We want our own sail winch servo for the online shop: the unit that hauls and eases the sheets on radio-controlled yachts up to about a metre long. Plan on 20,000 a year. It sells in the middle of the market, so cost counts, but returns hurt us more. The ones we see now are slack line jamming round the winch, gears stripped in use, and units broken by people who turn the drum by hand before they plug it in. It also has to survive a one metre drop in its parcel.

It's the four-turn class: at least four turns and 300 mm of sheet between the ends of the stick, working two lines at once, which lead off fore and aft. It pulls 28 N when sailing and must hold that for a couple of minutes. Stall torque is 1.05 N m and speed 400 degrees a second, both at 6 V. It drops into the standard tray: cut-out 41 x 20.5 mm, four holes on 49.5 x 10 mm, the boat's own 2 mm screws. Stay within 50 mm wide and 70 mm long, 33 mm above the tray and 30 mm below, and under 70 g. Owners swap drums, so keep the usual 25-tooth output, 5.9 mm across, with an M3 screw. It runs from the receiver at 4.8 to 6 V on 1 to 2 ms pulses at 50 Hz, through the universal three-socket plug at 2.54 mm pitch with supply in the middle, on at least 230 mm of lead. The hull is damp and the sheets come in wet, but it needn't work under water.

The factory is a normal small-electromechanics outfit: machining, presswork, plastics and rubber moulding, gear cutting, board assembly. Casting, sintering, heat treatment, plating, grinding and all the usual catalogue parts come from suppliers nearby.

The designer's answer:

**Design decisions**

1. **Drum diameter: between travel and pull.** Four turns must take in 300 mm, so the winding diameter is at least 300 / 4π = 23.9 mm. A small brushed motor should hold no more than about a third of its stall torque, here 0.35 N m, and 28 N then allows a radius of 0.35 / 28 = 12.5 mm. I take 24.5 mm and 4.5 turns: π × 24.5 × 4.5 = 346 mm. Stall pull is 1.05 / 0.01225 = 86 N, the load case for drum, shaft and bearings. Each line has its own groove, 2.2 mm wide and at least 4.7 mm deep.

2. **An upright motor and spur gears.** The tray leaves a case 20.2 x 40.5 mm, with 17.6 mm between 1.3 mm walls. A 17 x 18 mm can fits upright at one end, with the drum at the other. Laid flat, it would need a bevel or crown gear. A self-locking worm would hold the sheet without current, but it passes less than half the power: 7.4 mN m × 203 × 0.5 = 0.75 N m, short of 1.05. Spur gears at about 92% a mesh give 7.4 × 203 × 0.72 = 1.08 N m.

3. **Four stages, 203:1.** The motor runs free at 15,000 rpm and the drum at 73.9. A 13,500 rpm winding would give 399°/s before any drag in the gears, short of the 400 asked. The faster one can stall at 8.2 mN m, so the controller holds the drive to 90% while the drum turns slower than 50°/s: 0.9 × 8.2 = 7.4 mN m, the figure used for all stall loads here. The stages are 9/47, 10/36, 10/36 and 11/33 teeth, at modules 0.3, 0.4, 0.4 and 0.5. The three gears between motor and drum share two fixed 2 mm pins. The second pin stands only 0.8 mm from the motor's axis, so a tower on the gear deck carries it over the motor pinion, and the second wheel is a bell round that tower.

4. **Plastic where the teeth allow it, steel where they don't.** Root stress is up to about 3.6 times force / (face × module). At stall:
   - First mesh: 5.5 N / (1.5 × 0.3) = 12 MPa, so up to 44 at the root. Brass on acetal.
   - Second: 18 / (2.9 × 0.4) = 16, up to 56. Acetal on glass-filled nylon.
   - Third: 59 / (2.1 × 0.4) = 70, up to 250. Steel.
   - Fourth: 142 / (3.2 × 0.5) = 89, up to 320. Steel.

   Plastic would strip in the last two. Acetal yields near 65 MPa, so 56 leaves little for shock, heat and fatigue: the first gear's life and jam load must be worked out before release. The steel pinions are 42CrMo4, hardened. The output gear is stainless 420, because its shaft comes out under a wet drum.

5. **Two ball bearings under an overhung drum.** The upper groove is 30.7 mm above the lower bearing, and the bearings are 14.65 mm apart. At stall the line puts 86 × 30.7 / 14.65 = 180 N on the upper one, and the last mesh adds at most 89 N: no more than 270 N against a static rating of 440. The lower sees at most 160 against 218. Hence 6 x 13 x 3.5 above and 6 x 10 x 3 below. Bending at the foot of the spline is 86 × 12.9 / 12.2 mm³ = 91 MPa, low for hardened 420 (yield over 1,000 MPa).

6. **A fixed cover round the drum.** On an open drum, slack line springs off the flange and winds round the hub. A fixed cup stands 0.25 mm from the flanges, less than a sheet's thickness. Slots 3.2 mm wide lead the lines out fore and aft. Their inner edges are rounded, because a line led straight fore or aft bends 39° there. Two drains drip outside the case, and an O-ring on the shaft guards the upper bearing.

7. **Position from a geared potentiometer.** A ten-turn potentiometer is usually about 22 mm across, too wide here. A turn-counting magnetic sensor usually forgets its count without power. A single-turn potentiometer behind 14/28 and 12/40 teeth turns 1620 / 6.67 = 243° of its 333° track and still knows its place after a spell without power. It is of the endless kind, and the output has no stop, so turning the drum by hand has no stop to break.

8. **Board, lead and cables.** The board lies under the motor and is soldered straight to its tabs. It carries a small controller and a four-transistor bridge for the 0.9 × 6 V / 2.4 Ω = 2.3 A stall current. Three short wires with a keyed plug reach the potentiometer. The lead leaves through a rubber strain relief trapped in the lower seam. No cable crosses a moving joint.

9. **Three case mouldings and four long screws.** The middle case locates motor, pins and lower bearing. Top and bottom close on stepped rims. Screws of 2 x 32 mm pass up through the lower two and reach 6.3 mm into the top case, point included. Rubber grommets with brass eyelets sit in the lugs, and the eyelets stop the boat's screws from crushing the rubber.

**Making, at 20,000 a year**

- Case parts: injection moulded in glass-filled nylon (PA6-GF30).
- Drum, cover, first gear, feedback gears and sensor carrier: injection moulded acetal, which hardly swells when wet. The second wheel is moulded in PA6-GF30.
- Output gear: metal injection moulded, since wheel, spline and a blind hollow shaft with a flat come in one piece. Then tapped, hardened, and ground on both journals.
- Steel pinions: turned, reamed, hobbed, hardened. Third wheel: turned, broached, hobbed. Motor pinion: brass, turned and hobbed.
- Eyelets: drawn from brass strip. Grommets and strain relief: moulded EPDM. Pad: die-cut foam. Board: 0.8 mm FR4, varnished after assembly.
- Bought: motor, potentiometer, bearings, pins, O-ring, screws, plugs and socket.

**Assembly**

1. Press the lower bearing into the middle case by its outer ring.
2. Fit the motor with its pinion from below and screw it down. Press in both gear pins.
3. Add the first gear, the output gear with its feedback pinion, then the second and third gears, with grease.
4. Put O-ring and upper bearing in the top case and lower it over shaft and pins.
5. From below, fit the sensor carrier with its potentiometer at mid track, then the board with its lead, the pad and the bottom cover. Drive the case screws.
6. Fit grommets, eyelets, drum cover, drum and drum screw.

For service, the drum comes off with one screw and its cover with three. Both must come off to reach the two mounting screws at the drum end, which lie under the cup.

**Check against the brief**

Two changes called for below are not in the model yet: the stiffer cover and a stainless drum screw.

- Turns and travel: met, 4.5 turns and 346 mm on the bare winding diameter, against 4 and 300. Two lines: met, a groove and a slot for each.
- Speed: to be tested. Running free I calculate 15,000 rpm / 203 = 443°/s, which leaves 43°/s for drag in the gears. It falls by about 30% at the working pull.
- Stall torque: missed with a line on, and to be tested. I calculate 1.08 N m at the spline. With the line bent round a slot, I expect the cover to be pushed onto the drum's flange from about 26 N, costing perhaps a tenth at stall: 1.08 × 0.9 = 0.97 N m, too little. Before release the cover must be made about five times as stiff: 86 / 26 = 3.3 would only just keep it clear, and the 26 N is an estimate. Its wall, floor and plastic have to be worked out, within the 50 mm width.
- 28 N, held: to be tested. It takes 0.343 N m on a bare drum, but each millimetre of wound line adds 8%, so the first already passes the 0.35 of point 1, and friction at the slot takes a share. There is no mechanical brake, so with that millimetre the motor may make up to 0.77² × 2.4 = 1.4 W of heat while holding, and more in a fuller groove. Its temperature after two minutes has to be worked out.
- Stripped gears: to be tested with a jammed and a jerked line; the stresses above are static, and the faster winding brings the rotor into a jam 11% faster.
- Supply and pulses: to be tested, once the controller's firmware is written.
- Tray, screws, output and plug: met. Case 40.5 x 20.2 mm in 41 x 20.5, holes on 49.5 x 10, eyelet bore 2.3 mm for 2 mm screws, 25 teeth at 5.9 mm with M3, sockets at 2.54 mm. A swapped drum with a hub over 9.8 mm goes on only without the cover; the buyer must be asked whether that will do.
- Room: met. 43.4 mm wide (of 50), 60.6 long from the cover's rim to the far lug (of 70), 28.9 above the tray (of 33), 26.5 below (of 30).
- Mass: not shown, 55 g nominal. My piece-by-piece estimate with drum, cover and mounts is nearer 62 g, and the lead adds about 4: close to the 70 allowed. Add the board's components and weigh a sample.
- Lead: met, 265 mm against 230.
- Jammed line, damp and parcel drop: to be tested. The seams are stepped, not sealed. The drum screw, blackened steel in a wet drum, must be stainless.
- Turning by hand: to be tested up to 780° past either end, and not met beyond that. There is no stop to break, but a sharp jerk still loads the gears. More than (333 - 243) / 2 × 6.67 = 300° past either end, the wiper leaves its track and the drum would have to be wound back by hand; half a turn beyond that, it reads the opposite end and would wind the wrong way. The leaflet must say so, or this becomes a return. Few read it first, so the controller creeps at low drive if it wakes with the wiper outside the working 243°, finds the track again and turns back if a line comes taut, all to be tested with sheets on. Inside the 243° it pulls at full drive at once, or a dropout under sail would let the sheet go; a drum turned more than 360 × 6.67 - 1620 = 780° past an end reads as normal there, and only the leaflet guards against that. This stays open: it takes a sensor that tells more turns apart, or the buyer's word that a leaflet is enough.
- Cost: not costed. Parts and tooling have to be priced for 20,000 a year.

The slots point fore and aft only; a boat that leads its sheets sideways gets more bend and friction.

design.py (build123d, millimetres) builds the pieces and their assembly, and ends with product, the parts list, where each made piece names the folder of its shop programs. Its other words: bodies: what moves as one, the first standing still; joins: how the copies of a body hold; joints: a tree, each at 0 in the pose drawn; couples: gears, screws, belts and cables; cables: drawn only; order: each copy with the way it comes from, and how far; show: about six seconds of the product at work; stands: false if it is held, hung or bolted down; mounted: what a wall, door or bench holds; carries: the load of its use; yearly: how many are made in a year; spec: the ratings, loads, sizes and flows of such a product; drives: what moves each axis; tools: tool points with their payload. Part 1 of 2:

FILE: design.py
"""Four-turn sail winch servo: can motor, four spur stages, geared potentiometer, two-groove drum in a fixed cover."""

import math
from collections import namedtuple

from build123d import *

# Levels count from the underside of the case. The case mouldings share that origin; all other pieces have their own.

# Case
LENGTH, WIDTH, CORNER_R = 40.5, 20.2, 0.7
LOW_SEAM, TOP_SEAM, SHOULDER, ROOF = 4.8, 27, 36, 38
BEVEL_H, BEVEL_IN = 2.5, 0.5
ROOF_W, ROOF_END = 18, 16.9
LABEL_W, LABEL_TO, LABEL_DEPTH = 15.8, 13.6, 0.4
EDGE, CHAMFER, DRAFT = 0.3, 0.15, 0.5
LABEL_FROM = 4
WALL, FLOOR, ROOT_R, NOOK_R = 1.3, 1.1, 0.4, 0.7
LIP_IN, LIP_H, LIP_END, LIP_PLAY = 0.85, 0.6, 5, 0.05  # stepped rims; the two gear pins also dowel the upper seam
BOSS_D, BOSS_TOP, PIN_CAP_TOP = 16, 40.4, 38.6
COVER_SCREWS, COVER_SCREW_R, COVER_SCREW_TURN = 3, 8.2, 30  # in lobes of the boss, under the drum

# Fits
PLAY, END_PLAY, TAPER = 0.1, 0.2, 0.1  # end play: of a stack of gears; taper: the draft of a round boss or core, on its radius
PRESS, LIGHT_PRESS = 0.04, 0.02  # in plain plastic or on stub teeth; in filled nylon
SLIP, JOURNAL_PLAY = 0.02, 0.008  # a pin or pilot in its moulded seat; g6 journals in the bearings
SQUEEZE = 0.2  # of rubber, on each side
PILOT_OVERRUN = 0.8  # room under the tip of a tapping screw

# Lugs: standard servo tray, four holes on 49.5 x 10
LUG_SPAN, LUG_T, LUG_R = 58, 2.5, 1.6
SCALLOP_R, SCALLOP_DEPTH, SCALLOP_BLEND = 4, 1.3, 2.5
MOUNT_X, MOUNT_Y = 10, 49.5
GROMMET_D, GROMMET_LIP, GROMMET_R = 6.5, 1.1, 0.7
EYELET_D, EYELET_RIM_D, EYELET_T, EYELET_ROLL, EYELET_SINK = 3.1, 5.3, 0.4, 0.55, 0.3
MOUNT_D, EYELET_L = 4.7, 4.2  # the eyelet's length limits the squeeze on the grommet

# Case screws: their heads stand proud of the open corners and serve as feet
SCREW_INSET, SCREW_SEAT, SCREW_HEAD_D, SCREW_HEAD_H, HEAD_ROOM = 2.2, 1.3, 3.8, 1.66, 2.1
SCREW_D, SCREW_L, SCREW_CLEAR, SCREW_PILOT, POST_R, STEP_R = 2, 32, 2.2, 1.7, 2, 3.1
STAND = SCREW_HEAD_H - SCREW_SEAT

# Strain relief, lead and plug
LEAD_Z, WIRE_D, LEAD_L = 3.2, 1.5, 265
COLLAR_W, COLLAR_H, COLLAR_T, COLLAR_R = 7.4, 4.2, 1, 0.6
SLEEVE_ROOT, SLEEVE_TIP, SLEEVE_L, SLEEVE_R = (6.7, 3.7), (5.8, 2.8), 4.3, 1.3
NOTCH_W, NOTCH_H, WIRE_BORE, WIRE_WEB = 6.2, 3.2, 1.3, 0.6
PLUG_W, PLUG_L, PLUG_H, PLUG_PITCH, PLUG_KEY = 7.9, 14, 2.7, 2.54, 0.5  # universal servo plug
CONTACT_W, CONTACT_L, CONTACT_IN, CONTACT_PIN, PLUG_MOUTH = 1.6, 12, 1.2, 0.64, 1
LEAD_OUT, LEAD_BEND_R, HAIRPIN_R, PLUG_X = -70, 16, 17, 32

# Drum and its cover
DRUM_Y, DRUM_TURN, DRUM_TOP, TRAVEL = -9.9, 5, 55, 4.5 * 360
WIND_D, RECESS_D, RECESS_FLOOR, RECESS_EDGE = 24.5, 22.7, 48.2, 0.6
FLANGE_T, FLANGE_GAP = 1, 0.25
HUB_D, HUB_TOP, WELL_D, RIB_T, RIBS = 9, 50.3, 6.1, 0.9, 4
ANCHOR_W, ANCHOR_LEVELS = 1, (49.2, 52.8)
COVER_BOTTOM, COVER_LOW_D, COVER_TOP_D, COVER_RIM_D, COVER_RIM_T, COVER_RIM_R = 41.5, 35.4, 37.4, 43.4, 1, 0.4
SLOT_W, SLOT_END, SLOT_R, SLOT_EDGE = 3.2, 47.5, 1, 0.6
MID_FLANGE, MID_FLANGE_T, FLANGE_TAPER = 51, 0.9, 0.15  # parts the two grooves
HUB_END, HUB_END_D, DRUM_UNDERSIDE, WELL_FLOOR, HUB_HOLE, SOCKET_LEAD = 41, 8.6, 46.6, 47.3, 3.2, 0.6
COVER_WALL, COVER_FLOOR, COVER_HOLE, COVER_FOOT, COVER_SLEEVE_TOP = 0.9, 1, 9.8, 38.9, 44.5
COVER_RIB_PITCH, COVER_RIB_T, COVER_RIB_FROM, COVER_RIB_TOP = 4.4, 0.8, 6.4, 46
DRAIN_D, DRAINS = 2.5, [(-12.5, -7), (12.5, -7)]  # water off the line drips clear of the case
DRUM_SCREW_D, DRUM_SCREW_L, DRUM_SCREW_PITCH, TAP_DRILL = 3, 8, 0.5, 2.5  # M3

# Teeth: involute, pinions shifted out and wheels in by the same amount. In modules, short comes off the tips and thin off each tooth.
Gear = namedtuple("Gear", "module teeth shift short thin angle", defaults=[0, 0.1, 20])
PINION_0, WHEEL_1 = Gear(0.3, 9, 0.45, 0.05, 0.05), Gear(0.3, 47, -0.45)  # brass on acetal
PINION_1, WHEEL_2 = Gear(0.4, 10, 0.4, 0.05), Gear(0.4, 36, -0.4)  # acetal on filled nylon
PINION_2, WHEEL_3 = Gear(0.4, 10, 0.4, 0.05), Gear(0.4, 36, -0.4)  # hardened on tempered steel
PINION_3, WHEEL_4 = Gear(0.5, 11, 0.35), Gear(0.5, 33, -0.35)  # hardened on tempered steel
# feedback, 6.67:1, so 4.5 turns use 243 deg of the potentiometer's 333
SENSE_PINION, IDLER_WHEEL = Gear(0.3, 14, 0.2, 0, 0.05), Gear(0.3, 28, -0.2, 0, 0.05)
IDLER_PINION, SENSE_WHEEL = Gear(0.3, 12, 0.3, 0, 0.05), Gear(0.3, 40, -0.3, 0, 0.05)
SPLINE, SPLINE_D = Gear(0.22, 25, 0.55, 0, 0, 30), 5.9  # standard 25-tooth servo spline
CENTRE_GAP = 0.02  # between the axes, since the seats are moulded


def centres(pinion, wheel):
    return pinion.module * (pinion.teeth + wheel.teeth) / 2 + CENTRE_GAP


def tip_d(gear):
    return gear.module * (gear.teeth + 2 * (1 + gear.shift - gear.short))


def polar(radius, angle):
    return radius * math.cos(angle), radius * math.sin(angle)


# Axes of the train
LONG_PIN_Y = DRUM_Y + centres(PINION_3, WHEEL_4)
SHORT_PIN_Y = LONG_PIN_Y + centres(PINION_2, WHEEL_3)
MOTOR_Y = LONG_PIN_Y + centres(PINION_0, WHEEL_1)
IDLER_ANGLE = 52  # the idler and the potentiometer lie on this line through the drum's axis
IDLER_X, IDLER_DY = polar(centres(SENSE_PINION, IDLER_WHEEL), math.radians(IDLER_ANGLE))
POT_X, POT_DY = polar(centres(SENSE_PINION, IDLER_WHEEL) - centres(IDLER_PINION, SENSE_WHEEL), math.radians(IDLER_ANGLE))
IDLER_Y, POT_Y = DRUM_Y + IDLER_DY, DRUM_Y + POT_DY

# Gear room
DECK, DECK_T, CEILING, GEAR_TOP = 23.6, 1.4, 36.4, 35
PIN_D, LONG_PIN_L, SHORT_PIN_L, SHORT_PIN_Z, PIN_BOSS_D, PIN_LEAD = 2, 16, 10, 26.6, 4, 0.4  # ISO 8734 pins
REAMED_BORE, MOULDED_BORE = 2.03, 2.05
GEAR_1_Z, WHEEL_1_W, PINION_1_W, THRUST_D, THRUST_H = 23.8, 1.5, 3.4, 3.2, 0.3
GATE_TRACK_D, GATE_TRACK_DEPTH = 7.6, 0.4
WHEEL_2_Z, WHEEL_2_W, BELL_D, BELL_BORE, BELL_H = 25.7, 2.9, 9.4, 7.2, 6.4
TOWER_D, TOWER_TOP, TOWER_POCKET_D, TOWER_POCKET_TOP, TOWER_GAP = 6.4, 29.8, 3.9, 25.7, 0.25
STUB_2_D, STUB_3_D, WHEEL_3_W = 4.5, 5.9, 2.1
OUTPUT_Z, OUTPUT_W, OUTPUT_WEB, OUTPUT_RIM_D = 29.1, 3.2, 1.2, 12.6
SHAFT_END, SHAFT_BORE, SHAFT_FLAT, SHAFT_BORE_TOP, SHOULDER_D = 20.4, 4, 1.6, 33.5, 6.6
SPLINE_FROM, SPLINE_TOP, THREAD_DEPTH, DRILL_DEPTH = 39.9, 44, 5.5, 7
# At stall the line and the last mesh put 255 N on the upper bearing (static rating 440) and 140 N on the lower (218).
Bearing = namedtuple("Bearing", "outside width inner_ring outer_ring")
BEARING_D, LOWER_BEARING, UPPER_BEARING = 6, Bearing(10, 3, 7.2, 8.6), Bearing(13, 3.5, 8, 11.2)  # MR106 and 618/6
RELIEF_DEPTH, BEARING_FLOOR = 0.2, 0.8
SEAT_PLAY = 0.2  # over the pins and the motor's boss, so that the seams always close
ORING_CORD, GLAND_D, GLAND_H, SHAFT_HOLE = 1, 7.7, 1.2, 6.3  # O-ring 6 x 1

# Motor room
MOTOR_D, MOTOR_L, MOTOR_CAP, MOTOR_EDGE = 17, 18, 2, 0.6
MOTOR_BOSS_D, MOTOR_BOSS_H, MOTOR_TAIL_D, MOTOR_TAIL_H = 5, 1.2, 4, 0.6
MOTOR_SHAFT_D, KNURL_D, KNURL_L, MOTOR_PINION_Z, MOTOR_PINION_W = 1.5, 1.56, 1.6, 23.2, 2.3
MOTOR_SCREW_D, MOTOR_SCREW_L, MOTOR_SCREW_X, MOTOR_THREAD_L = 1.6, 4, 5.5, 3
MOTOR_KEY_D, MOTOR_KEY_DY, MOTOR_KEY_H = 1.5, 5.5, 0.8  # with the off-centre tabs, it lets the motor in one way round only
MOTOR_TAB_X, MOTOR_TAB_DY, MOTOR_TAB = 5.5, -2, (0.3, 1.2, 2)
PARTITION_Y, PARTITION_T, PARTITION_END, LEDGE_X, LEDGE_T = 0.3, 1.1, 16, 7.6, 1.1
BOARD_Z, BOARD_T, BOARD_W, BOARD_FROM, BOARD_TO, BOARD_NOTCH, BOARD_R = 2.6, 0.8, 17.2, -14.5, 18.5, 3, 1
LEAD_PAD_Y, LEAD_PAD_PITCH, LEAD_HOLE, TAB_HOLE = -12.9, 2, 0.9, 1.5
PAD_W, PAD_L, PAD_T, PAD_R, PAD_Y = 13, 7, 2, 1.5, -10.5

# Feedback
SENSE_PINION_W, SHANK_L = 2, 3
IDLER_Z, IDLER_PINION_W, SENSE_WHEEL_W, IDLER_PIN_D, IDLER_PIN_L, IDLER_BORE = 16.4, 2, 1.2, 1.5, 6, 1.55
IDLER_GATE_R, GATE_WELL_D, GATE_WELL_DEPTH = 2.2, 2, 0.4
SENSE_GEAR_Z, SENSE_HUB_D, SENSE_HUB_H = 15.1, 4.8, 1.5
CARRIER_Z, CARRIER_T, CARRIER_W, CARRIER_FROM, CARRIER_TO, CARRIER_R, CARRIER_FLOOR = 13.6, 1.2, 16.8, -5.8, 6.3, 1, 0.8
CARRIER_POSTS, SMALL_POST_D, POST_WEB, CUP_T, CUP_H = [(-6.8, 4.5), (6.9, -4)], 3.4, 2.6, 0.9, 1
SMALL_SCREW_D, SMALL_SCREW_L, SMALL_PILOT, SMALL_CLEAR = 1.7, 6, 1.4, 1.9
POT_W, POT_H, POT_R, POT_BUSH_D, POT_SHAFT_D, POT_FLATS = 9.6, 4.5, 2, 5, 3, 2.2
POT_EAR_Y, POT_EAR_T, POT_PITCH, POT_LEG_X, POT_LEG = 6.8, 0.8, 2.5, 4.2, (0.3, 0.9, 2)
SENSE_WIRE_D, SLACK_X = 0.6, -5.8  # a loop lets the board be plugged in outside the case
# JST SH side-entry socket and its plug, three poles
SOCKET_X, SOCKET_Y, SOCKET, SOCKET_DEPTH = 2.6, -8, (4.25, 5, 2.9), 3
SENSE_PLUG, SENSE_PITCH, SENSE_PLUG_KEY = (5, 4, 2), 1, 0.4

UNDER_DECK, BOARD_TOP = DECK - DECK_T, BOARD_Z + BOARD_T
MOTOR_SEAT = BOARD_TOP + MOTOR_L
LOWER_BEARING_Z = DECK - LOWER_BEARING.width
GEAR_1_H = WHEEL_1_W + PINION_1_W + THRUST_H
GEAR_3_Z = GEAR_1_Z + GEAR_1_H + PLAY
PINION_2_H = GEAR_TOP - END_PLAY - TOWER_TOP
PINION_3_H = GEAR_TOP - END_PLAY - GEAR_1_Z - GEAR_1_H
STUB_2_H = WHEEL_2_Z + BELL_H - TOWER_TOP
STUB_3_H = WHEEL_3_W + PLAY
COVER_SCREW_Z = COVER_BOTTOM + COVER_FLOOR
SCREW_X, SCREW_Y = WIDTH / 2 - SCREW_INSET, LENGTH / 2 - SCREW_INSET
CORNERS = [(sx * SCREW_X, sy * SCREW_Y) for sx in (1, -1) for sy in (-1, 1)]
MOUNTS = [(sx * MOUNT_X / 2, sy * MOUNT_Y / 2) for sy in (-1, 1) for sx in (1, -1)]
LOBES = [polar(COVER_SCREW_R, math.radians(COVER_SCREW_TURN + k * 360 / COVER_SCREWS)) for k in range(COVER_SCREWS)]
POSTS = [(x, DRUM_Y + y) for x, y in CARRIER_POSTS]
LEAD_PADS = [(k * LEAD_PAD_PITCH, LEAD_PAD_Y) for k in (-1, 0, 1)]
MOTOR_PADS = [(k * MOTOR_TAB_X, MOTOR_Y + MOTOR_TAB_DY) for k in (-1, 1)]
UP = (Align.CENTER, Align.CENTER, Align.MIN)
DOWN = (Align.CENTER, Align.CENTER, Align.MAX)


def level(z):
    return Plane.XY.offset(z)


def teeth(gear, z=0, tip=None):
    """The outline of a spur gear at level z, one tooth on +x, with fully rounded roots; tip is the diameter of shortened teeth."""
    alpha, pitch_r = math.radians(gear.angle), gear.module * gear.teeth / 2
    base_r, root_r = pitch_r * math.cos(alpha), pitch_r - gear.module * (1.25 - gear.shift)
    foot_r = math.hypot(base_r, pitch_r * math.sin(alpha) - gear.module * (1 - gear.shift) / math.sin(alpha))
    tip_r = (tip or tip_d(gear)) / 2
    thick = (math.pi / 2 + 2 * gear.shift * math.tan(alpha) - gear.thin) / gear.teeth
    rolls = [(r, math.acos(base_r / r)) for r in (foot_r, (foot_r + tip_r) / 2, tip_r)]
    flank = [(r, thick + math.tan(alpha) - alpha - math.tan(roll) + roll) for r, roll in rolls]
    step, edges = 2 * math.pi / gear.teeth, []
    for middle in (k * step for k in range(gear.teeth)):
        rise, fall = [polar(r, middle - a) for r, a in flank], [polar(r, middle + a) for r, a in flank]
        land = (rise[2], polar(tip_r, middle), fall[2])
        root = (fall[0], polar(root_r, middle + step / 2), polar(foot_r, middle + step - flank[0][1]))
        edges += [Edge.make_three_point_arc(*arc) for arc in (rise, land, fall[::-1], root)]
    return Pos(0, 0, z) * Face(Wire(edges))


def extrude_drafted(sketch=None, amount=0, mode=Mode.ADD, end_r=0):
    """Extrudes a sketch up (+) or down (-), its sides leaning in by the draft; end_r rounds the far end."""
    for prism in extrude(sketch, amount, dir=(0, 0, 1), mode=Mode.PRIVATE).solids():
        ends = prism.faces().filter_by(Axis.Z).sort_by(Axis.Z, reverse=amount < 0)
        drafted = prism.draft(prism.faces() - ends, level(ends[0].center().Z), math.copysign(DRAFT, amount))
        far_end = drafted.faces().sort_by(Axis.Z, reverse=amount < 0)[-1]
        add(drafted.fillet(end_r, far_end.edges()) if end_r else drafted, mode=mode)


def corners(z, radius):
    """The four corners of the case at level z, rounded with that radius about the screws."""
    with BuildSketch(level(z)) as sketch:
        with GridLocations(2 * (SCREW_X + POST_R), 2 * (SCREW_Y + POST_R), 2, 2):
            RectangleRounded(2 * (POST_R + radius), 2 * (POST_R + radius), radius)
    return sketch.sketch


def room(z):
    """The inside of the case at level z, less the four screw posts."""
    with BuildSketch(level(z)) as sketch:
        Rectangle(WIDTH - 2 * WALL, LENGTH - 2 * WALL)
        add(corners(0, POST_R), mode=Mode.SUBTRACT)
        fillet([v for axis in (Axis.X, Axis.Y) for side in (0, -1) for v in sketch.vertices().group_by(axis)[side]], NOOK_R)
    return sketch.sketch


def lips(z, play=0):
    """The stepped rim along the four walls at level z; with play, the rebate that takes it."""
    with BuildSketch(level(z)) as sketch:
        Rectangle(WIDTH - 2 * (LIP_IN - play), LENGTH - 2 * (LIP_END - play))
        Rectangle(WIDTH - 2 * (LIP_END - play), LENGTH - 2 * (LIP_IN - play))
        if not play:
            Rectangle(WIDTH - 2 * WALL, LENGTH - 2 * WALL, mode=Mode.SUBTRACT)
    return sketch.sketch


def cut_rebate(z, depth):
    """Cuts the rebate for a stepped rim up (+) or down (-) from level z, with a lead-in at its mouth."""
    add(extrude(lips(z, LIP_PLAY), depth, dir=(0, 0, 1), mode=Mode.PRIVATE), mode=Mode.SUBTRACT)
    add(loft([lips(z, LIP_PLAY + CHAMFER), lips(z + math.copysign(CHAMFER, depth), LIP_PLAY)], ruled=True, mode=Mode.PRIVATE), mode=Mode.SUBTRACT)


def flatted(d, flat, z=0):
    """A round with one flat, which lies that far from the axis toward +y."""
    with BuildSketch(level(z)) as sketch:
        Circle(d / 2)
        with Locations((0, flat)):
            Rectangle(d, d, align=(Align.CENTER, Align.MIN), mode=Mode.SUBTRACT)
    return sketch.sketch


def make_top_case():
    ramp = ROOF - SHOULDER
    with BuildPart() as case:
        # lugs
        with BuildSketch(level(TOP_SEAM)) as lugs:
            RectangleRounded(WIDTH, LUG_SPAN, LUG_R)
            with GridLocations(0, LUG_SPAN + 2 * (SCALLOP_R - SCALLOP_DEPTH), 1, 2):
                Circle(SCALLOP_R, mode=Mode.SUBTRACT)
            fillet([v for v in lugs.vertices() if PLAY < abs(v.X) < SCALLOP_R], SCALLOP_BLEND)
        extrude_drafted(amount=LUG_T)
        chamfer(case.edges().group_by(Axis.Z)[-1], CHAMFER)
        with Locations(MOUNTS):
            Hole(MOUNT_D / 2, TOP_SEAM + LUG_T)
        # body, and the gear roof with its ramp and label recess
        with BuildSketch(level(TOP_SEAM)):
            RectangleRounded(WIDTH, LENGTH, CORNER_R)
        extrude_drafted(amount=SHOULDER - TOP_SEAM)
        chamfer(case.edges().group_by(Axis.Z)[-1], EDGE)
        with BuildSketch(level(SHOULDER)):
            with Locations((0, DRUM_Y)):
                Circle(ROOF_W / 2)
                Rectangle(ROOF_W, ROOF_END - DRUM_Y, align=(Align.CENTER, Align.MIN))
        extrude_drafted(amount=ramp)
        with BuildSketch(Plane.YZ):
            Polygon((ROOF_END, SHOULDER), (ROOF_END, ROOF), (ROOF_END - ramp, ROOF), align=None)
        extrude(amount=ROOF_W / 2, both=True, mode=Mode.SUBTRACT)
        roof, slope = case.faces().sort_by(Axis.Z)[-1], case.faces().filter_by(Plane((0, 0, 0), z_dir=(0, 1, 1))).sort_by(Axis.Z)[-1]
        fillet(roof.edges() + [edge for edge in slope.edges() if edge.center().Z > SHOULDER + PLAY], EDGE)
        with BuildSketch(level(ROOF)):
            with Locations((0, (LABEL_FROM + LABEL_TO) / 2)):
                RectangleRounded(LABEL_W, LABEL_TO - LABEL_FROM, EDGE)
        extrude(amount=-LABEL_DEPTH, mode=Mode.SUBTRACT)
        # boss for the cover, and a cap over the long pin
        with BuildSketch(level(ROOF)):
            with Locations((0, LONG_PIN_Y)):
                Circle(PIN_BOSS_D / 2)
                Rectangle(PIN_BOSS_D, LONG_PIN_Y - DRUM_Y, align=(Align.CENTER, Align.MAX))
        extrude(amount=PIN_CAP_TOP - ROOF)
        with Locations((0, DRUM_Y, ROOF)):
            Cylinder(BOSS_D / 2, BOSS_TOP - ROOF, align=UP)
        chamfer(case.edges().group_by(Axis.Z)[-1], EDGE)
        # gear room
        extrude_drafted(room(TOP_SEAM), SHOULDER - WALL - TOP_SEAM, Mode.SUBTRACT, ROOT_R)
        with BuildSketch(level(SHOULDER - WALL)):
            with Locations((0, DRUM_Y)):
                Circle(ROOF_W / 2 - FLOOR)
                Rectangle(ROOF_W - 2 * FLOOR, ROOF_END - ramp - DRUM_Y, align=(Align.CENTER, Align.MIN))
        extrude_drafted(amount=CEILING - SHOULDER + WALL, mode=Mode.SUBTRACT, end_r=ROOT_R)
        cut_rebate(TOP_SEAM, LIP_H + PLAY)
        # lobes for the cover's screws
        for z, height in ((BOSS_TOP, SHOULDER - BOSS_TOP), (CEILING + PLAY, SHOULDER - WALL - CEILING - PLAY)):
            with BuildSketch(level(z)):
                with Locations((0, DRUM_Y)), Locations(LOBES):
                    Circle(SMALL_POST_D / 2)
            extrude(amount=height)
        with Locations((0, DRUM_Y, GEAR_TOP)):
            Box(ROOF_W - FLOOR, LOBES[0][1], CEILING - GEAR_TOP, align=(Align.CENTER, Align.MIN, Align.MIN))
        # the gear pins slide into their seats
        for y, top in ((LONG_PIN_Y, MOTOR_SEAT + LONG_PIN_L), (SHORT_PIN_Y, SHORT_PIN_Z + SHORT_PIN_L)):
            with Locations((0, y, GEAR_TOP)):
                Cone(PIN_BOSS_D / 2 - TAPER, PIN_BOSS_D / 2, CEILING - GEAR_TOP, align=UP)
                Cylinder((PIN_D + SLIP) / 2, top + SEAT_PLAY - GEAR_TOP, align=UP, mode=Mode.SUBTRACT)
                Cone((PIN_D + SLIP) / 2 + PIN_LEAD, (PIN_D + SLIP) / 2, PIN_LEAD, align=UP, mode=Mode.SUBTRACT)
        # the upper bearing's outer ring is pressed home on a shoulder, under the O-ring's gland
        with Locations((0, DRUM_Y, GEAR_TOP)):
            seat = (UPPER_BEARING.outside - LIGHT_PRESS) / 2
            Cone(BOSS_D / 2, BOSS_D / 2 + TAPER, CEILING - GEAR_TOP, align=UP)
            Cylinder(seat, UPPER_BEARING.width, align=UP, mode=Mode.SUBTRACT)
            Cone(seat + EDGE, seat, EDGE, align=UP, mode=Mode.SUBTRACT)
            Cylinder(seat + EDGE, GEAR_TOP - TOP_SEAM, align=DOWN, mode=Mode.SUBTRACT)
            Cylinder(UPPER_BEARING.outer_ring / 2, UPPER_BEARING.width + RELIEF_DEPTH, align=UP, mode=Mode.SUBTRACT)
            Cylinder(GLAND_D / 2, UPPER_BEARING.width + GLAND_H, align=UP, mode=Mode.SUBTRACT)
            Cylinder(SHAFT_HOLE / 2, BOSS_TOP - GEAR_TOP, align=UP, mode=Mode.SUBTRACT)
        with Locations((0, DRUM_Y, GEAR_TOP + UPPER_BEARING.width + RELIEF_DEPTH)):
            Cone(GLAND_D / 2 + CHAMFER, GLAND_D / 2, CHAMFER, align=UP, mode=Mode.SUBTRACT)
        with Locations((0, DRUM_Y, BOSS_TOP)), Locations(LOBES):
            Cylinder(SMALL_PILOT / 2, BOSS_TOP - COVER_SCREW_Z + SMALL_SCREW_L + PILOT_OVERRUN, align=DOWN, mode=Mode.SUBTRACT)
            Cone(SMALL_PILOT / 2, SMALL_CLEAR / 2, EDGE, align=DOWN, mode=Mode.SUBTRACT)
        with Locations([(x, y, TOP_SEAM) for x, y in CORNERS]):
            Cylinder(SCREW_PILOT / 2, SCREW_SEAT + SCREW_L + PILOT_OVERRUN - TOP_SEAM, align=UP, mode=Mode.SUBTRACT)
            Cone(SCREW_CLEAR / 2, SCREW_PILOT / 2, EDGE, align=UP, mode=Mode.SUBTRACT)
    return case.part


def make_middle_case():
    carrier_top, half, housing = CARRIER_Z + CARRIER_T, (TOP_SEAM - LOW_SEAM) / 2, LOWER_BEARING.outside / 2 + WALL
    with BuildPart() as case:
        with BuildSketch(level(LOW_SEAM)):
            RectangleRounded(WIDTH, LENGTH, CORNER_R)
        extrude_drafted(amount=TOP_SEAM - LOW_SEAM)
        chamfer(case.edges().group_by(Axis.Z)[-1], CHAMFER)
        # motor room, gear deck and stepped rims
        extrude_drafted(room(LOW_SEAM), UNDER_DECK - LOW_SEAM, Mode.SUBTRACT, ROOT_R)
        extrude_drafted(room(TOP_SEAM), DECK - TOP_SEAM, Mode.SUBTRACT, ROOT_R)
        extrude(lips(TOP_SEAM), LIP_H)
        extrude(lips(LOW_SEAM), -LIP_H)
        tips = case.edges().group_by(Axis.Z)[0] + case.edges().group_by(Axis.Z)[-1]
        chamfer([edge for axis in (Axis.X, Axis.Y) for side in (0, -1) for edge in tips.group_by(axis)[side]], CHAMFER)
        with Locations((0, -LENGTH / 2, LOW_SEAM)):
            Box(WIDTH - 2 * LIP_END, 2 * WALL, LIP_H, align=DOWN, mode=Mode.SUBTRACT)
        # the lower bearing's outer ring is pressed home in a cup under the deck
        with Locations((0, DRUM_Y, DECK)):
            seat, depth = (LOWER_BEARING.outside - LIGHT_PRESS) / 2, LOWER_BEARING.width + BEARING_FLOOR
            Cone(housing - TAPER, housing, depth, align=DOWN)
            Cylinder(seat, LOWER_BEARING.width, align=DOWN, mode=Mode.SUBTRACT)
            Cone(seat, seat + EDGE, EDGE, align=DOWN, mode=Mode.SUBTRACT)
            Cylinder(LOWER_BEARING.outer_ring / 2, depth, align=DOWN, mode=Mode.SUBTRACT)
        # the tower carries the short pin over the motor pinion and is cut away for the first wheel
        with BuildSketch(level(DECK)):
            with Locations((0, SHORT_PIN_Y)):
                Circle(TOWER_D / 2)
            with Locations((0, LONG_PIN_Y)):
                Circle(tip_d(WHEEL_1) / 2 + TOWER_GAP, mode=Mode.SUBTRACT)
        extrude_drafted(amount=TOWER_TOP - DECK)
        # the first gear runs on a boss; a track round it clears the vestige of the gear's gate
        with Locations((0, LONG_PIN_Y, DECK - GATE_TRACK_DEPTH)):
            Cone(GATE_TRACK_D / 2, GATE_TRACK_D / 2 + TAPER, GATE_TRACK_DEPTH, align=UP, mode=Mode.SUBTRACT)
            Cylinder(PIN_BOSS_D / 2, GEAR_1_Z - DECK + GATE_TRACK_DEPTH, align=UP)
        # a cross under the deck seats the motor and deepens the long pin's seat
        with BuildSketch(level(UNDER_DECK)):
            with Locations((0, MOTOR_Y)):
                Circle(MOTOR_BOSS_D / 2 + WALL)
                Rectangle(WIDTH - 2 * LIP_IN, PIN_BOSS_D)
            with Locations((0, LONG_PIN_Y)):
                Circle(PIN_BOSS_D / 2)
                Rectangle(PIN_BOSS_D, LENGTH / 2 - LIP_IN - LONG_PIN_Y, align=(Align.CENTER, Align.MIN))
        extrude(amount=MOTOR_SEAT - UNDER_DECK)
        # wall of the motor pocket; its ends run on as ledges that seat the board
        with BuildSketch(level(UNDER_DECK)):
            with Locations((0, PARTITION_Y)):
                Rectangle(WIDTH - 2 * LIP_IN, PARTITION_T)
        extrude_drafted(amount=PARTITION_END - UNDER_DECK)
        with BuildSketch(level(PARTITION_END)):
            with Locations((0, PARTITION_Y)), GridLocations(LEDGE_X + WIDTH / 2 - WALL, 0, 2, 1):
                Rectangle(WIDTH / 2 - WALL - LEDGE_X + 2 * TAPER, LEDGE_T)
        extrude_drafted(amount=BOARD_TOP - PARTITION_END)
        # the long pin is pressed home on that wall and the motor's can, the short one on the tower's floor
        for y, bottom, mouth in ((LONG_PIN_Y, MOTOR_SEAT, GEAR_1_Z), (SHORT_PIN_Y, SHORT_PIN_Z, TOWER_TOP)):
            with Locations((0, y, mouth)):
                Cylinder((PIN_D - LIGHT_PRESS) / 2, mouth - bottom, align=DOWN, mode=Mode.SUBTRACT)
                Cone((PIN_D - LIGHT_PRESS) / 2, PIN_D / 2 + CHAMFER, CHAMFER, align=DOWN, mode=Mode.SUBTRACT)
        # a close pilot on the motor's boss fixes the first mesh, and a peg clocks the can
        with Locations((0, MOTOR_Y, MOTOR_SEAT)):
            pilot = (MOTOR_BOSS_D + SLIP) / 2
            Cylinder(pilot, MOTOR_BOSS_H + SEAT_PLAY, align=UP, mode=Mode.SUBTRACT)
            Cone(pilot + EDGE, pilot, EDGE, align=UP, mode=Mode.SUBTRACT)
            Cylinder(TOWER_POCKET_D / 2, TOWER_POCKET_TOP - MOTOR_SEAT, align=UP, mode=Mode.SUBTRACT)
            with GridLocations(2 * MOTOR_SCREW_X, 0, 2, 1):
                Cylinder(MOTOR_SCREW_D / 2 + PLAY, DECK - MOTOR_SEAT, align=UP, mode=Mode.SUBTRACT)
            with Locations((0, MOTOR_KEY_DY)):
                Cone(MOTOR_KEY_D / 2 - CHAMFER, MOTOR_KEY_D / 2, MOTOR_KEY_H, align=DOWN)
        # posts for the sensor carrier, clear of the sensor gear; a web ties each to the bearing's cup
        for x, y in POSTS:
            with BuildSketch(level(UNDER_DECK)):
                with Locations((0, DRUM_Y)), PolarLocations(housing, 1, math.degrees(math.atan2(y - DRUM_Y, x))):
                    Rectangle(2 * CUP_T, POST_WEB)
            extrude_drafted(amount=LOWER_BEARING_Z - BEARING_FLOOR - UNDER_DECK)
            with BuildSketch(level(UNDER_DECK)):
                with Locations((x, y)):
                    Circle(SMALL_POST_D / 2)
                    Rectangle(WIDTH / 2 - LIP_IN - abs(x), SMALL_POST_D, align=(Align.MIN if x > 0 else Align.MAX, Align.CENTER))
                    if x > 0:
                        Rectangle(WIDTH / 2 - LIP_IN - x, SMALL_POST_D, align=(Align.MIN, Align.MAX))
            extrude_drafted(amount=carrier_top - UNDER_DECK)
            with Locations((x, y, carrier_top)):
                Cylinder(SMALL_PILOT / 2, SMALL_SCREW_L - CARRIER_T + PILOT_OVERRUN, align=UP, mode=Mode.SUBTRACT)
                Cone(SMALL_CLEAR / 2, SMALL_PILOT / 2, EDGE, align=UP, mode=Mode.SUBTRACT)
        # screw holes, cored from both ends
        with Locations([(x, y, LOW_SEAM + half) for x, y in CORNERS]):
            Cone(SCREW_CLEAR / 2, SCREW_CLEAR / 2 + TAPER, half, align=UP, mode=Mode.SUBTRACT)
            Cone(SCREW_CLEAR / 2 + TAPER, SCREW_CLEAR / 2, half, align=DOWN, mode=Mode.SUBTRACT)
    return case.part


def make_bottom_cover():
    with BuildPart() as cover:
        with BuildSketch(level(LOW_SEAM)):
            RectangleRounded(WIDTH, LENGTH, CORNER_R)
        extrude_drafted(amount=-LOW_SEAM)
        chamfer(cover.edges().group_by(Axis.Z)[0], BEVEL_IN, BEVEL_H, reference=cover.faces().sort_by(Axis.Z)[0])
        chamfer(cover.edges().group_by(Axis.Z)[-1], CHAMFER)
        extrude_drafted(room(LOW_SEAM), FLOOR - LOW_SEAM, Mode.SUBTRACT, ROOT_R)
        cut_rebate(LOW_SEAM, -LIP_H - PLAY)
        # steps over the screw heads and two ribs back the board
        with BuildSketch(level(FLOOR)):
            add(corners(0, STEP_R))
            with Locations((0, PARTITION_Y)), GridLocations(WIDTH, 0, 2, 1):
                Rectangle(WIDTH - 2 * LEDGE_X, LEDGE_T)
            Rectangle(WIDTH - 2 * FLOOR, LENGTH - 2 * FLOOR, mode=Mode.INTERSECT)
        extrude(amount=BOARD_Z - PLAY - FLOOR)
        extrude(corners(0, HEAD_ROOM), SCREW_SEAT, mode=Mode.SUBTRACT)
        with Locations(CORNERS):
            Hole(SCREW_CLEAR / 2, LOW_SEAM)
        with Locations((0, -LENGTH / 2, LOW_SEAM)):
            Box(NOTCH_W, 2 * (WALL + COLLAR_T), NOTCH_H, align=DOWN, mode=Mode.SUBTRACT)
    return cover.part


def cover_r(z):
    """The radius of the cover's outside at level z."""
    return (COVER_LOW_D + (COVER_TOP_D - COVER_LOW_D) * (z - COVER_BOTTOM) / (DRUM_TOP - COVER_RIM_T - COVER_BOTTOM)) / 2


def make_drum_cover():
    """Origin on the axis, at the underside of the cup. Its collar centres it on the case's boss, and three screws clamp its feet to the boss's lobes."""
    top, rim, foot, sole, sleeve = (z - COVER_BOTTOM for z in (DRUM_TOP, DRUM_TOP - COVER_RIM_T, COVER_FOOT, BOSS_TOP, COVER_SLEEVE_TOP))
    seat, hole, inside = (BOSS_D + PLAY) / 2, COVER_HOLE / 2, cover_r(COVER_BOTTOM + COVER_FLOOR) - COVER_WALL
    with BuildPart() as cover:
        with BuildSketch(Plane.XZ) as cup:
            Polygon((hole, 0), (seat, 0), (seat, foot + EDGE), (seat + EDGE, foot), (seat + COVER_WALL, foot), (seat + COVER_WALL + TAPER, 0),
                    (COVER_LOW_D / 2, 0), (COVER_TOP_D / 2, rim), (COVER_TOP_D / 2, top), (cover_r(DRUM_TOP) - COVER_WALL, top),
                    (inside, COVER_FLOOR), (hole + COVER_WALL + TAPER, COVER_FLOOR), (hole + COVER_WALL, sleeve), (hole + TAPER, sleeve), align=None)
            fillet([v for v in cup.vertices() if -PLAY < v.Y < sleeve - PLAY and v.X > hole + PLAY], ROOT_R)
        revolve(axis=Axis.Z)
        # the line slots run up through the rim and leave a notch there
        with BuildSketch(Plane.XZ):
            with Locations((0, SLOT_END - COVER_BOTTOM)):
                RectangleRounded(SLOT_W, top, SLOT_R, align=(Align.CENTER, Align.MIN))
        extrude(amount=COVER_RIM_D / 2, both=True, mode=Mode.SUBTRACT)
        # their inner edges, round which the line bends, are rounded
        lining = min((face for face in cover.faces().filter_by(GeomType.CONE) if face.bounding_box().size.Z > rim - 2 * COVER_FLOOR), key=lambda face: face.area)
        fillet([edge for edge in lining.edges() if abs(edge.center().X) < SLOT_W and COVER_FLOOR + 1 < edge.center().Z < rim], SLOT_EDGE)
        with BuildSketch(Plane.XZ) as flange:
            with Locations((COVER_TOP_D / 2, rim)):
                Rectangle((COVER_RIM_D - COVER_TOP_D) / 2, COVER_RIM_T, align=(Align.MIN, Align.MIN))
            fillet(flange.vertices().group_by(Axis.X)[-1], COVER_RIM_R)
        revolve(axis=Axis.Z)
        # two ribs tie each foot to the wall; they stop short of the sleeve, so that water finds the drains
        with BuildSketch(level(COVER_FLOOR)):
            with PolarLocations(COVER_RIB_FROM, COVER_SCREWS, COVER_SCREW_TURN), GridLocations(0, COVER_RIB_PITCH, 1, 2):
                Rectangle(inside + EDGE - COVER_RIB_FROM, COVER_RIB_T, align=(Align.MIN, Align.CENTER))
        extrude_drafted(amount=COVER_RIB_TOP - COVER_SCREW_Z)
        # feet; under them the collar is notched over the lobes, which clock it
        with Locations([(x, y, sole) for x, y in LOBES]):
            Cylinder(SMALL_POST_D / 2 + PLAY, -sole, align=UP)
            Cylinder((SMALL_POST_D + PLAY) / 2, sole - foot, align=DOWN, mode=Mode.SUBTRACT)
            Cylinder(SMALL_CLEAR / 2, COVER_FLOOR - sole, align=UP, mode=Mode.SUBTRACT)
        with Locations(DRAINS):
            Hole(DRAIN_D / 2, COVER_FLOOR)
    return cover.part


def make_drum():
    """Origin on the axis, at the tip of the spline. Each groove has an anchor hole toward +y, where its line is knotted in the recess."""
    base, wind, mid_low, mid_high = RECESS_FLOOR - FLANGE_TAPER - FLANGE_T, WIND_D / 2, MID_FLANGE - MID_FLANGE_T / 2, MID_FLANGE + MID_FLANGE_T / 2
    low_r, mid_r, top_r = (cover_r(z) - COVER_WALL - FLANGE_GAP for z in (base, mid_low, DRUM_TOP - FLANGE_T))
    outline = [(HUB_HOLE / 2, HUB_END), (HUB_END_D / 2, HUB_END), (HUB_D / 2, DRUM_UNDERSIDE), (wind, DRUM_UNDERSIDE), (wind + FLANGE_T, base),
               (low_r, base), (low_r, RECESS_FLOOR - FLANGE_TAPER), (wind, RECESS_FLOOR),
               (wind, mid_low - FLANGE_TAPER), (mid_r, mid_low), (mid_r, mid_high), (wind, mid_high + FLANGE_TAPER),
               (wind, DRUM_TOP - FLANGE_T - FLANGE_TAPER), (top_r, DRUM_TOP - FLANGE_T), (top_r, DRUM_TOP),
               (RECESS_D / 2 + TAPER, DRUM_TOP), (RECESS_D / 2, RECESS_FLOOR), (HUB_D / 2, RECESS_FLOOR), (HUB_D / 2, HUB_TOP),
               (WELL_D / 2, HUB_TOP), (WELL_D / 2 - TAPER, WELL_FLOOR), (HUB_HOLE / 2, WELL_FLOOR)]
    with BuildPart() as drum:
        with BuildSketch(Plane.XZ) as section:
            Polygon(*[(r, z - SPLINE_TOP) for r, z in outline], align=None)
            fillet(section.vertices().group_by(Axis.Y)[-1].sort_by(Axis.X)[0], RECESS_EDGE)
            fillet([v for v in section.vertices() if HUB_D / 2 - PLAY < v.X < wind + PLAY and DRUM_UNDERSIDE - PLAY < v.Y + SPLINE_TOP < DRUM_TOP - FLANGE_T], EDGE)
            fillet([v for v in section.vertices() if v.X < HUB_D / 2 - 1 and v.Y + SPLINE_TOP > HUB_TOP - PLAY], EDGE)
        revolve(axis=Axis.Z)
        with BuildSketch(level(RECESS_FLOOR - SPLINE_TOP)):
            with PolarLocations((WELL_D + WIND_D) / 4, RIBS, 180 / RIBS):
                Rectangle((WIND_D - WELL_D) / 2 - RIB_T, RIB_T)
        extrude_drafted(amount=HUB_TOP - EDGE - RECESS_FLOOR)
        with Locations([(0, wind, z - SPLINE_TOP) for z in ANCHOR_LEVELS]):
            Box(ANCHOR_W, WIND_D - RECESS_D + ANCHOR_W, ANCHOR_W, mode=Mode.SUBTRACT)
        # socket for the standard 25-tooth servo spline, a push fit
        extrude(teeth(SPLINE, tip=SPLINE_D), HUB_END - SPLINE_TOP, mode=Mode.SUBTRACT)
        with Locations((0, 0, HUB_END - SPLINE_TOP)):
            Cone(SPLINE_D / 2 + PLAY, SPLINE_D / 2 + PLAY - SOCKET_LEAD, SOCKET_LEAD, align=UP, mode=Mode.SUBTRACT)
    return drum.part


def make_output_gear():
    """Origin on the axis, at the underside of the wheel. It has no stop pin; both journals slide into their bearings."""
    end, low, high, spline, top = (z - OUTPUT_Z for z in (SHAFT_END, DECK, GEAR_TOP - PLAY, SPLINE_FROM, SPLINE_TOP))
    journal, shoulder, web = (BEARING_D - JOURNAL_PLAY) / 2, SHOULDER_D / 2, OUTPUT_W - OUTPUT_WEB
    with BuildPart() as gear:
        extrude(teeth(SPLINE, spline, SPLINE_D), top - spline)
        with Locations((0, 0, top)):
            Cone(SPLINE_D / 2 + top - EDGE, SPLINE_D / 2 - EDGE, top, align=DOWN, mode=Mode.INTERSECT)
        extrude(teeth(WHEEL_4), OUTPUT_W)
        Cone(OUTPUT_RIM_D / 2, OUTPUT_RIM_D / 2 - TAPER, web, align=UP, mode=Mode.SUBTRACT)
        with BuildSketch(Plane.XZ):
            Polygon((0, end), (journal - EDGE, end), (journal, end + EDGE), (journal, low), (shoulder, low), (shoulder + TAPER, web), (shoulder + TAPER, OUTPUT_W),
                    (shoulder, high), (journal, high), (journal, spline - CHAMFER), (journal - CHAMFER, spline), (0, spline), align=None)
        revolve(axis=Axis.Z)
        # the shaft is hollow from below, with a flat for the feedback pinion's shank
        extrude_drafted(flatted(SHAFT_BORE, SHAFT_FLAT, end), SHAFT_BORE_TOP - SHAFT_END, Mode.SUBTRACT)
        with Locations((0, 0, top)):
            Hole(DRUM_SCREW_D / 2, THREAD_DEPTH)
            Hole(TAP_DRILL / 2, DRILL_DEPTH)
    return gear.part


def stub_pinion(gear, height, stub_d, stub_h):
    """A pinion whose teeth are shortened at the lower end, where they key into its wheel."""
    with BuildPart() as pinion:
        extrude(teeth(gear, tip=stub_d), stub_h)
        Cone(stub_d / 2 - CHAMFER, stub_d / 2 - CHAMFER + stub_h, stub_h, align=UP, mode=Mode.INTERSECT)
        extrude(teeth(gear, stub_h), height - stub_h)
        Hole(REAMED_BORE / 2)
        Cone(REAMED_BORE / 2 + CHAMFER, REAMED_BORE / 2, CHAMFER, align=UP, mode=Mode.SUBTRACT)
    return pinion.part


def make_third_pinion():
    return stub_pinion(PINION_3, PINION_3_H, STUB_3_D, STUB_3_H)


def make_second_pinion():
    return stub_pinion(PINION_2, PINION_2_H, STUB_2_D, STUB_2_H)


def make_third_wheel():
    with BuildPart() as wheel:
        extrude(teeth(WHEEL_3), WHEEL_3_W)
        extrude(teeth(PINION_3, tip=STUB_3_D - PRESS), WHEEL_3_W, mode=Mode.SUBTRACT)
    return wheel.part


def make_second_wheel():
    """A bell that stands over the deck's tower."""
    with BuildPart() as wheel:
        extrude(teeth(WHEEL_2), WHEEL_2_W)
        with BuildSketch(Plane.XZ) as bell:
            Polygon((0, 0), (BELL_D / 2 + 1, 0), (BELL_D / 2 + 1, WHEEL_2_W), (BELL_D / 2, WHEEL_2_W), (BELL_D / 2 - TAPER, BELL_H), (0, BELL_H), align=None)
            fillet(bell.vertices().sort_by(Axis.X)[2:4], ROOT_R)
        revolve(axis=Axis.Z)
        Cone(BELL_BORE / 2, BELL_BORE / 2 - TAPER, BELL_H - STUB_2_H + PLAY, align=UP, mode=Mode.SUBTRACT)
        # tight on the tips and flanks of the pinion's stub teeth
        extrude(teeth(PINION_2._replace(thin=PINION_2.thin + LIGHT_PRESS / PINION_2.module), tip=STUB_2_D - PRESS), BELL_H, mode=Mode.SUBTRACT)
    return wheel.part


def make_first_gear():
    """The third pinion rests on its thrust ring."""
    with BuildPart() as gear:
        extrude(teeth(WHEEL_1), WHEEL_1_W)
        extrude(teeth(PINION_1, WHEEL_1_W), PINION_1_W)
        Cylinder(THRUST_D / 2, GEAR_1_H, align=UP)
        Hole(MOULDED_BORE / 2)
        Cone(MOULDED_BORE / 2 + EDGE, MOULDED_BORE / 2, EDGE, align=UP, mode=Mode.SUBTRACT)
    return gear.part


def make_motor_pinion():
    with BuildPart() as pinion:
        extrude(teeth(PINION_0), MOTOR_PINION_W)
        Hole(MOTOR_SHAFT_D / 2)
        Cone(MOTOR_SHAFT_D / 2 + PLAY, MOTOR_SHAFT_D / 2, PLAY, align=UP, mode=Mode.SUBTRACT)
    return pinion.part


def make_feedback_pinion():
    """Origin where it seats on the end of the output shaft; its flatted shank is pressed into the shaft."""
    with BuildPart() as pinion:
        extrude_drafted(flatted(SHAFT_BORE + PRESS, SHAFT_FLAT + PRESS / 2), SHANK_L)
        chamfer(pinion.edges().group_by(Axis.Z)[-1], EDGE)
        extrude(teeth(SENSE_PINION, -SENSE_PINION_W), SENSE_PINION_W)
    return pinion.part


def make_feedback_idler():
    with BuildPart() as idler:
        extrude(teeth(IDLER_PINION), IDLER_PINION_W)
        extrude(teeth(IDLER_WHEEL, IDLER_PINION_W), SENSE_WHEEL_W)
        Hole(IDLER_BORE / 2)
        # a well sinks the gate's vestige, which passes under the bearing's cup
        with Locations((IDLER_GATE_R, 0, IDLER_PINION_W + SENSE_WHEEL_W)):
            Cone(GATE_WELL_D / 2 - TAPER, GATE_WELL_D / 2, GATE_WELL_DEPTH, align=DOWN, mode=Mode.SUBTRACT)
    return idler.part


def make_sensor_gear():
    with BuildPart() as gear:
        Cylinder(SENSE_HUB_D / 2, SENSE_HUB_H, align=UP)
        extrude(teeth(SENSE_WHEEL, SENSE_HUB_H), SENSE_WHEEL_W)
        with BuildSketch():
            Circle((POT_SHAFT_D - PRESS) / 2)
            Rectangle(POT_SHAFT_D, POT_FLATS - PRESS, mode=Mode.INTERSECT)
        extrude(amount=SENSE_HUB_H + SENSE_WHEEL_W, mode=Mode.SUBTRACT)
    return gear.part

def make_sensor_carrier():
    """Origin on the drum's axis, at the underside of the plate. It holds both axes of the second feedback mesh."""
    ear, idler, ear_drop = (POT_X, POT_DY + POT_EAR_Y), (IDLER_X, IDLER_DY), POT_H - POT_EAR_T
    middle, length = (0, (CARRIER_FROM + CARRIER_TO) / 2), CARRIER_TO - CARRIER_FROM
    with BuildPart() as carrier:
        with BuildSketch():
            with Locations(middle):
                RectangleRounded(CARRIER_W, length, CARRIER_R)
            with Locations(ear, idler):
                Circle(PIN_BOSS_D / 2)
        extrude(amount=CARRIER_T)
        # half cups locate the plate on the two posts
        for x, y in CARRIER_POSTS:
            with BuildSketch(level(CARRIER_T)):
                with Locations((x, y)):
                    Circle(SMALL_POST_D / 2 + CUP_T)
                    Circle(SMALL_POST_D / 2, mode=Mode.SUBTRACT)
                with Locations(middle):
                    Rectangle(2 * (abs(x) - CUP_T), length, mode=Mode.INTERSECT)
            extrude(amount=CUP_H)
        # the potentiometer's ear is screwed to a boss under the plate
        with Locations(ear):
            Cone(SMALL_POST_D / 2, SMALL_POST_D / 2 + TAPER, ear_drop, align=DOWN)
            Hole(SMALL_PILOT / 2)
        with Locations((*ear, -ear_drop)):
            Cone(SMALL_CLEAR / 2, SMALL_PILOT / 2, EDGE, align=UP, mode=Mode.SUBTRACT)
        # the idler's pin is pressed home in a blind boss
        with Locations((*idler, -CARRIER_FLOOR)):
            Cylinder(SMALL_POST_D / 2, IDLER_Z - CARRIER_Z + CARRIER_FLOOR, align=UP)
        with Locations((*idler, IDLER_Z - CARRIER_Z)):
            Cylinder((IDLER_PIN_D - PRESS) / 2, IDLER_Z - CARRIER_Z, align=DOWN, mode=Mode.SUBTRACT)
            Cone((IDLER_PIN_D - PRESS) / 2, IDLER_PIN_D / 2 + CHAMFER, CHAMFER, align=DOWN, mode=Mode.SUBTRACT)
        with Locations(CARRIER_POSTS):
            Hole(SMALL_CLEAR / 2)
        with Locations((POT_X, POT_DY)):
            Hole((POT_BUSH_D + SLIP) / 2)
            Cone(POT_BUSH_D / 2 + EDGE, (POT_BUSH_D + SLIP) / 2, EDGE, align=UP, mode=Mode.SUBTRACT)
    return carrier.part


def wire_way():
    """The passage for the flat three-wire lead, narrower than the wires."""
    with BuildSketch(Plane.XZ) as sketch:
        with GridLocations(WIRE_D, 0, 3, 1):
            Circle(WIRE_BORE / 2)
        Rectangle(2 * WIRE_D, WIRE_WEB)
    return sketch.sketch


def make_strain_relief():
    """Origin on the lead's axis, at the outside of the end wall; the sleeve points to -y. Drawn free: the seam squeezes its neck onto the lead."""
    with BuildPart() as relief:
        with BuildSketch(Plane.XZ):
            RectangleRounded(NOTCH_W + SQUEEZE, NOTCH_H + 2 * SQUEEZE, CHAMFER)
        extrude(amount=-WALL - PLAY)
        with BuildSketch(Plane.XZ, Plane.XZ.offset(-WALL - PLAY - COLLAR_T)):
            RectangleRounded(COLLAR_W, COLLAR_H, COLLAR_R)
        extrude(amount=COLLAR_T)
        for offset, size in ((COLLAR_T, SLEEVE_ROOT), (COLLAR_T + SLEEVE_L, SLEEVE_TIP)):
            with BuildSketch(Plane.XZ.offset(offset)):
                RectangleRounded(*size, SLEEVE_R)
        loft()
        extrude(wire_way(), COLLAR_T + SLEEVE_L, both=True, mode=Mode.SUBTRACT)
    return relief.part


def make_grommet():
    """Origin in the middle of the lug's thickness. Drawn free: the eyelet widens its bore."""
    with BuildPart() as grommet:
        Cylinder(GROMMET_D / 2, LUG_T + 2 * GROMMET_LIP)
        fillet(grommet.edges().filter_by(GeomType.CIRCLE), GROMMET_R)
        Cylinder(GROMMET_D, LUG_T, mode=Mode.SUBTRACT)
        Cylinder(MOUNT_D / 2, LUG_T)
        Hole(EYELET_D / 2 - SQUEEZE)
    return grommet.part


def make_eyelet():
    """Origin where the rolled flange begins."""
    with BuildPart() as eyelet:
        with BuildSketch(Plane.XZ):
            with Locations((EYELET_D / 2 + EYELET_ROLL, 0)):
                Circle(EYELET_ROLL + EYELET_T)
                Circle(EYELET_ROLL, mode=Mode.SUBTRACT)
            Rectangle(EYELET_RIM_D / 2, EYELET_L, align=(Align.MIN, Align.MIN), mode=Mode.INTERSECT)
            with Locations((EYELET_D / 2, 0)):
                Rectangle(EYELET_T, EYELET_L, align=(Align.MAX, Align.MAX))
        revolve(axis=Axis.Z)
    return eyelet.part


def make_board():
    """Origin under the middle of the case, at the underside of the laminate. It seats on the motor's end cap, over its tail boss."""
    with BuildPart() as board:
        with BuildSketch() as outline:
            with Locations((0, (BOARD_FROM + BOARD_TO) / 2)):
                Rectangle(BOARD_W, BOARD_TO - BOARD_FROM)
            with Locations((0, BOARD_TO)), GridLocations(BOARD_W, 0, 2, 1):
                Rectangle(2 * BOARD_NOTCH, 2 * BOARD_NOTCH, mode=Mode.SUBTRACT)
            fillet(outline.vertices(), BOARD_R)
            for pads, hole in ((LEAD_PADS, LEAD_HOLE), (MOTOR_PADS, TAB_HOLE), ([(0, MOTOR_Y)], MOTOR_TAIL_D + 2 * PLAY)):
                with Locations(pads):
                    Circle(hole / 2, mode=Mode.SUBTRACT)
        extrude(amount=BOARD_T)
    return board.part


def make_pad():
    """Drawn free; the bottom cover squeezes it by a quarter."""
    with BuildPart() as pad:
        with BuildSketch():
            RectangleRounded(PAD_W, PAD_L, PAD_R)
        extrude(amount=PAD_T)
    return pad.part


# Bought parts


def make_motor():
    """Origin in the middle of the can's front."""
    with BuildPart() as motor:
        Cylinder(MOTOR_D / 2, MOTOR_L - MOTOR_CAP, align=DOWN)
        fillet(motor.edges().group_by(Axis.Z)[-1], MOTOR_EDGE)
        with Locations((0, 0, -MOTOR_L)):
            Cylinder(MOTOR_D / 2 - EDGE, MOTOR_CAP, align=UP)
            Cylinder(MOTOR_TAIL_D / 2, MOTOR_TAIL_H, align=DOWN)
            with Locations((0, MOTOR_TAB_DY)), GridLocations(2 * MOTOR_TAB_X, 0, 2, 1):
                Box(*MOTOR_TAB, align=DOWN)
        Cylinder(MOTOR_BOSS_D / 2, MOTOR_BOSS_H, align=UP)
        with GridLocations(2 * MOTOR_SCREW_X, 0, 2, 1):
            Hole(MOTOR_SCREW_D / 2, MOTOR_THREAD_L)
        with Locations((0, MOTOR_KEY_DY)):
            Hole(MOTOR_KEY_D / 2 + PLAY, MOTOR_KEY_H + SEAT_PLAY)
        with Locations((0, 0, MOTOR_BOSS_H)):
            Hole((MOTOR_SHAFT_D + PRESS) / 2, MOTOR_L)
    return motor.part


def make_motor_shaft():
    tip = MOTOR_PINION_Z + MOTOR_PINION_W - MOTOR_SEAT
    with BuildPart() as shaft:
        with Locations((0, 0, tip)):
            Cylinder(MOTOR_SHAFT_D / 2, tip + MOTOR_L - MOTOR_BOSS_H, align=DOWN)
        chamfer(shaft.edges().group_by(Axis.Z)[-1], CHAMFER)
        with Locations((0, 0, tip - MOTOR_PINION_W / 2)):
            Cylinder(KNURL_D / 2, KNURL_L)
    return shaft.part


def make_potentiometer():
    """Origin in the middle of the face that seats on the carrier; its ear is part of the back plate."""
    with BuildPart() as pot:
        with BuildSketch():
            RectangleRounded(POT_W, POT_W, POT_R)
        extrude(amount=-POT_H)
        with BuildSketch(level(-POT_H)):
            SlotCenterPoint((0, POT_EAR_Y / 2), (0, POT_EAR_Y), SMALL_POST_D)
            with Locations((0, POT_EAR_Y)):
                Circle(SMALL_CLEAR / 2, mode=Mode.SUBTRACT)
        extrude(amount=POT_EAR_T)
        Cylinder(POT_BUSH_D / 2, CARRIER_T, align=UP)
        Hole((POT_SHAFT_D + SLIP) / 2, POT_H / 2)
        with Locations((POT_LEG_X, 0, -POT_H)), GridLocations(0, POT_PITCH, 1, 3):
            Box(*POT_LEG, align=DOWN)
    return pot.part


def make_potentiometer_shaft():
    with BuildPart() as shaft:
        with Locations((0, 0, -POT_H / 2)):
            Cylinder(POT_SHAFT_D / 2, SENSE_GEAR_Z + SENSE_HUB_H + SENSE_WHEEL_W - CARRIER_Z + POT_H / 2, align=UP)
        chamfer(shaft.edges().group_by(Axis.Z)[-1], EDGE)
        with Locations((0, 0, SENSE_GEAR_Z - CARRIER_Z)), GridLocations(0, POT_FLATS + POT_SHAFT_D, 1, 2):
            Box(POT_SHAFT_D, POT_SHAFT_D, POT_H, align=UP, mode=Mode.SUBTRACT)
    return shaft.part


def sensor_plug_outline(squeeze=0):
    """The plug's section across x, on the socket's mouth; two bevels key it."""
    with BuildSketch(Plane.YZ) as sketch:
        with Locations((0, SOCKET[2] / 2)):
            Rectangle(SENSE_PLUG[1] - squeeze, SENSE_PLUG[2])
        chamfer(sketch.vertices().group_by(Axis.Y)[-1], SENSE_PLUG_KEY)
    return sketch.sketch


def make_sensor_socket():
    """Origin on the board, under the middle of its mouth, which faces -x. It holds the plug by friction."""
    with BuildPart() as socket:
        Box(*SOCKET, align=(Align.MIN, Align.CENTER, Align.MIN))
        extrude(sensor_plug_outline(PRESS), SOCKET_DEPTH, dir=(1, 0, 0), mode=Mode.SUBTRACT)
    return socket.part


def make_sensor_plug():
    """It shares the socket's origin."""
    with BuildPart() as plug:
        extrude(Pos(SOCKET_DEPTH, 0, 0) * sensor_plug_outline(), SENSE_PLUG[0], dir=(-1, 0, 0))
        with BuildSketch(Plane.YZ.offset(SOCKET_DEPTH - SENSE_PLUG[0])):
            with Locations((0, SOCKET[2] / 2)), GridLocations(SENSE_PITCH, 0, 3, 1):
                Circle((SENSE_WIRE_D + PLAY) / 2)
        extrude(amount=SENSE_PLUG[0] - SOCKET_DEPTH, mode=Mode.SUBTRACT)
    return plug.part


def make_inner_ring(bearing):
    with BuildPart() as ring:
        Cylinder(bearing.inner_ring / 2, bearing.width, align=UP)
        Hole(BEARING_D / 2)
    return ring.part


def make_outer_ring(bearing):
    with BuildPart() as ring:
        Cylinder(bearing.outside / 2, bearing.width, align=UP)
        chamfer(ring.edges().filter_by(GeomType.CIRCLE), CHAMFER)
        Hole((bearing.inner_ring + PRESS) / 2)
        with Locations((0, 0, 0), (0, 0, bearing.width)):
            Cylinder(bearing.outer_ring / 2, 2 * RELIEF_DEPTH, mode=Mode.SUBTRACT)
    return ring.part


def make_o_ring():
    with BuildPart() as ring:
        Torus((BEARING_D + ORING_CORD) / 2, ORING_CORD / 2)
    return ring.part


def make_pin(d, length):
    with BuildPart() as pin:
        Cylinder(d / 2, length, align=UP)
        chamfer(pin.edges().filter_by(GeomType.CIRCLE), CHAMFER)
    return pin.part


def make_screw(d, length, head_d, head_h, pointed=False):
    """Pan head with a cross recess; origin under the head."""
    point, blade = (0.8 if pointed else 0.12) * d, 0.22 * d
    with BuildPart() as screw:
        Cylinder(head_d / 2, head_h, align=UP)
        fillet(screw.edges().group_by(Axis.Z)[-1], 0.6 * head_h)
        Cylinder(d / 2, length - point, align=DOWN)
        with Locations((0, 0, -length)):
            Cone(0.1 * d if pointed else d / 2 - point, d / 2, point, align=UP)
        with BuildSketch(Plane.XZ.offset(-blade / 2), Plane.YZ.offset(-blade / 2)):
            Polygon((-0.3 * head_d, head_h), (-0.1 * head_d, 0.3 * head_h), (0.1 * head_d, 0.3 * head_h), (0.3 * head_d, head_h), align=None)
        extrude(amount=blade, mode=Mode.SUBTRACT)
    return screw.part
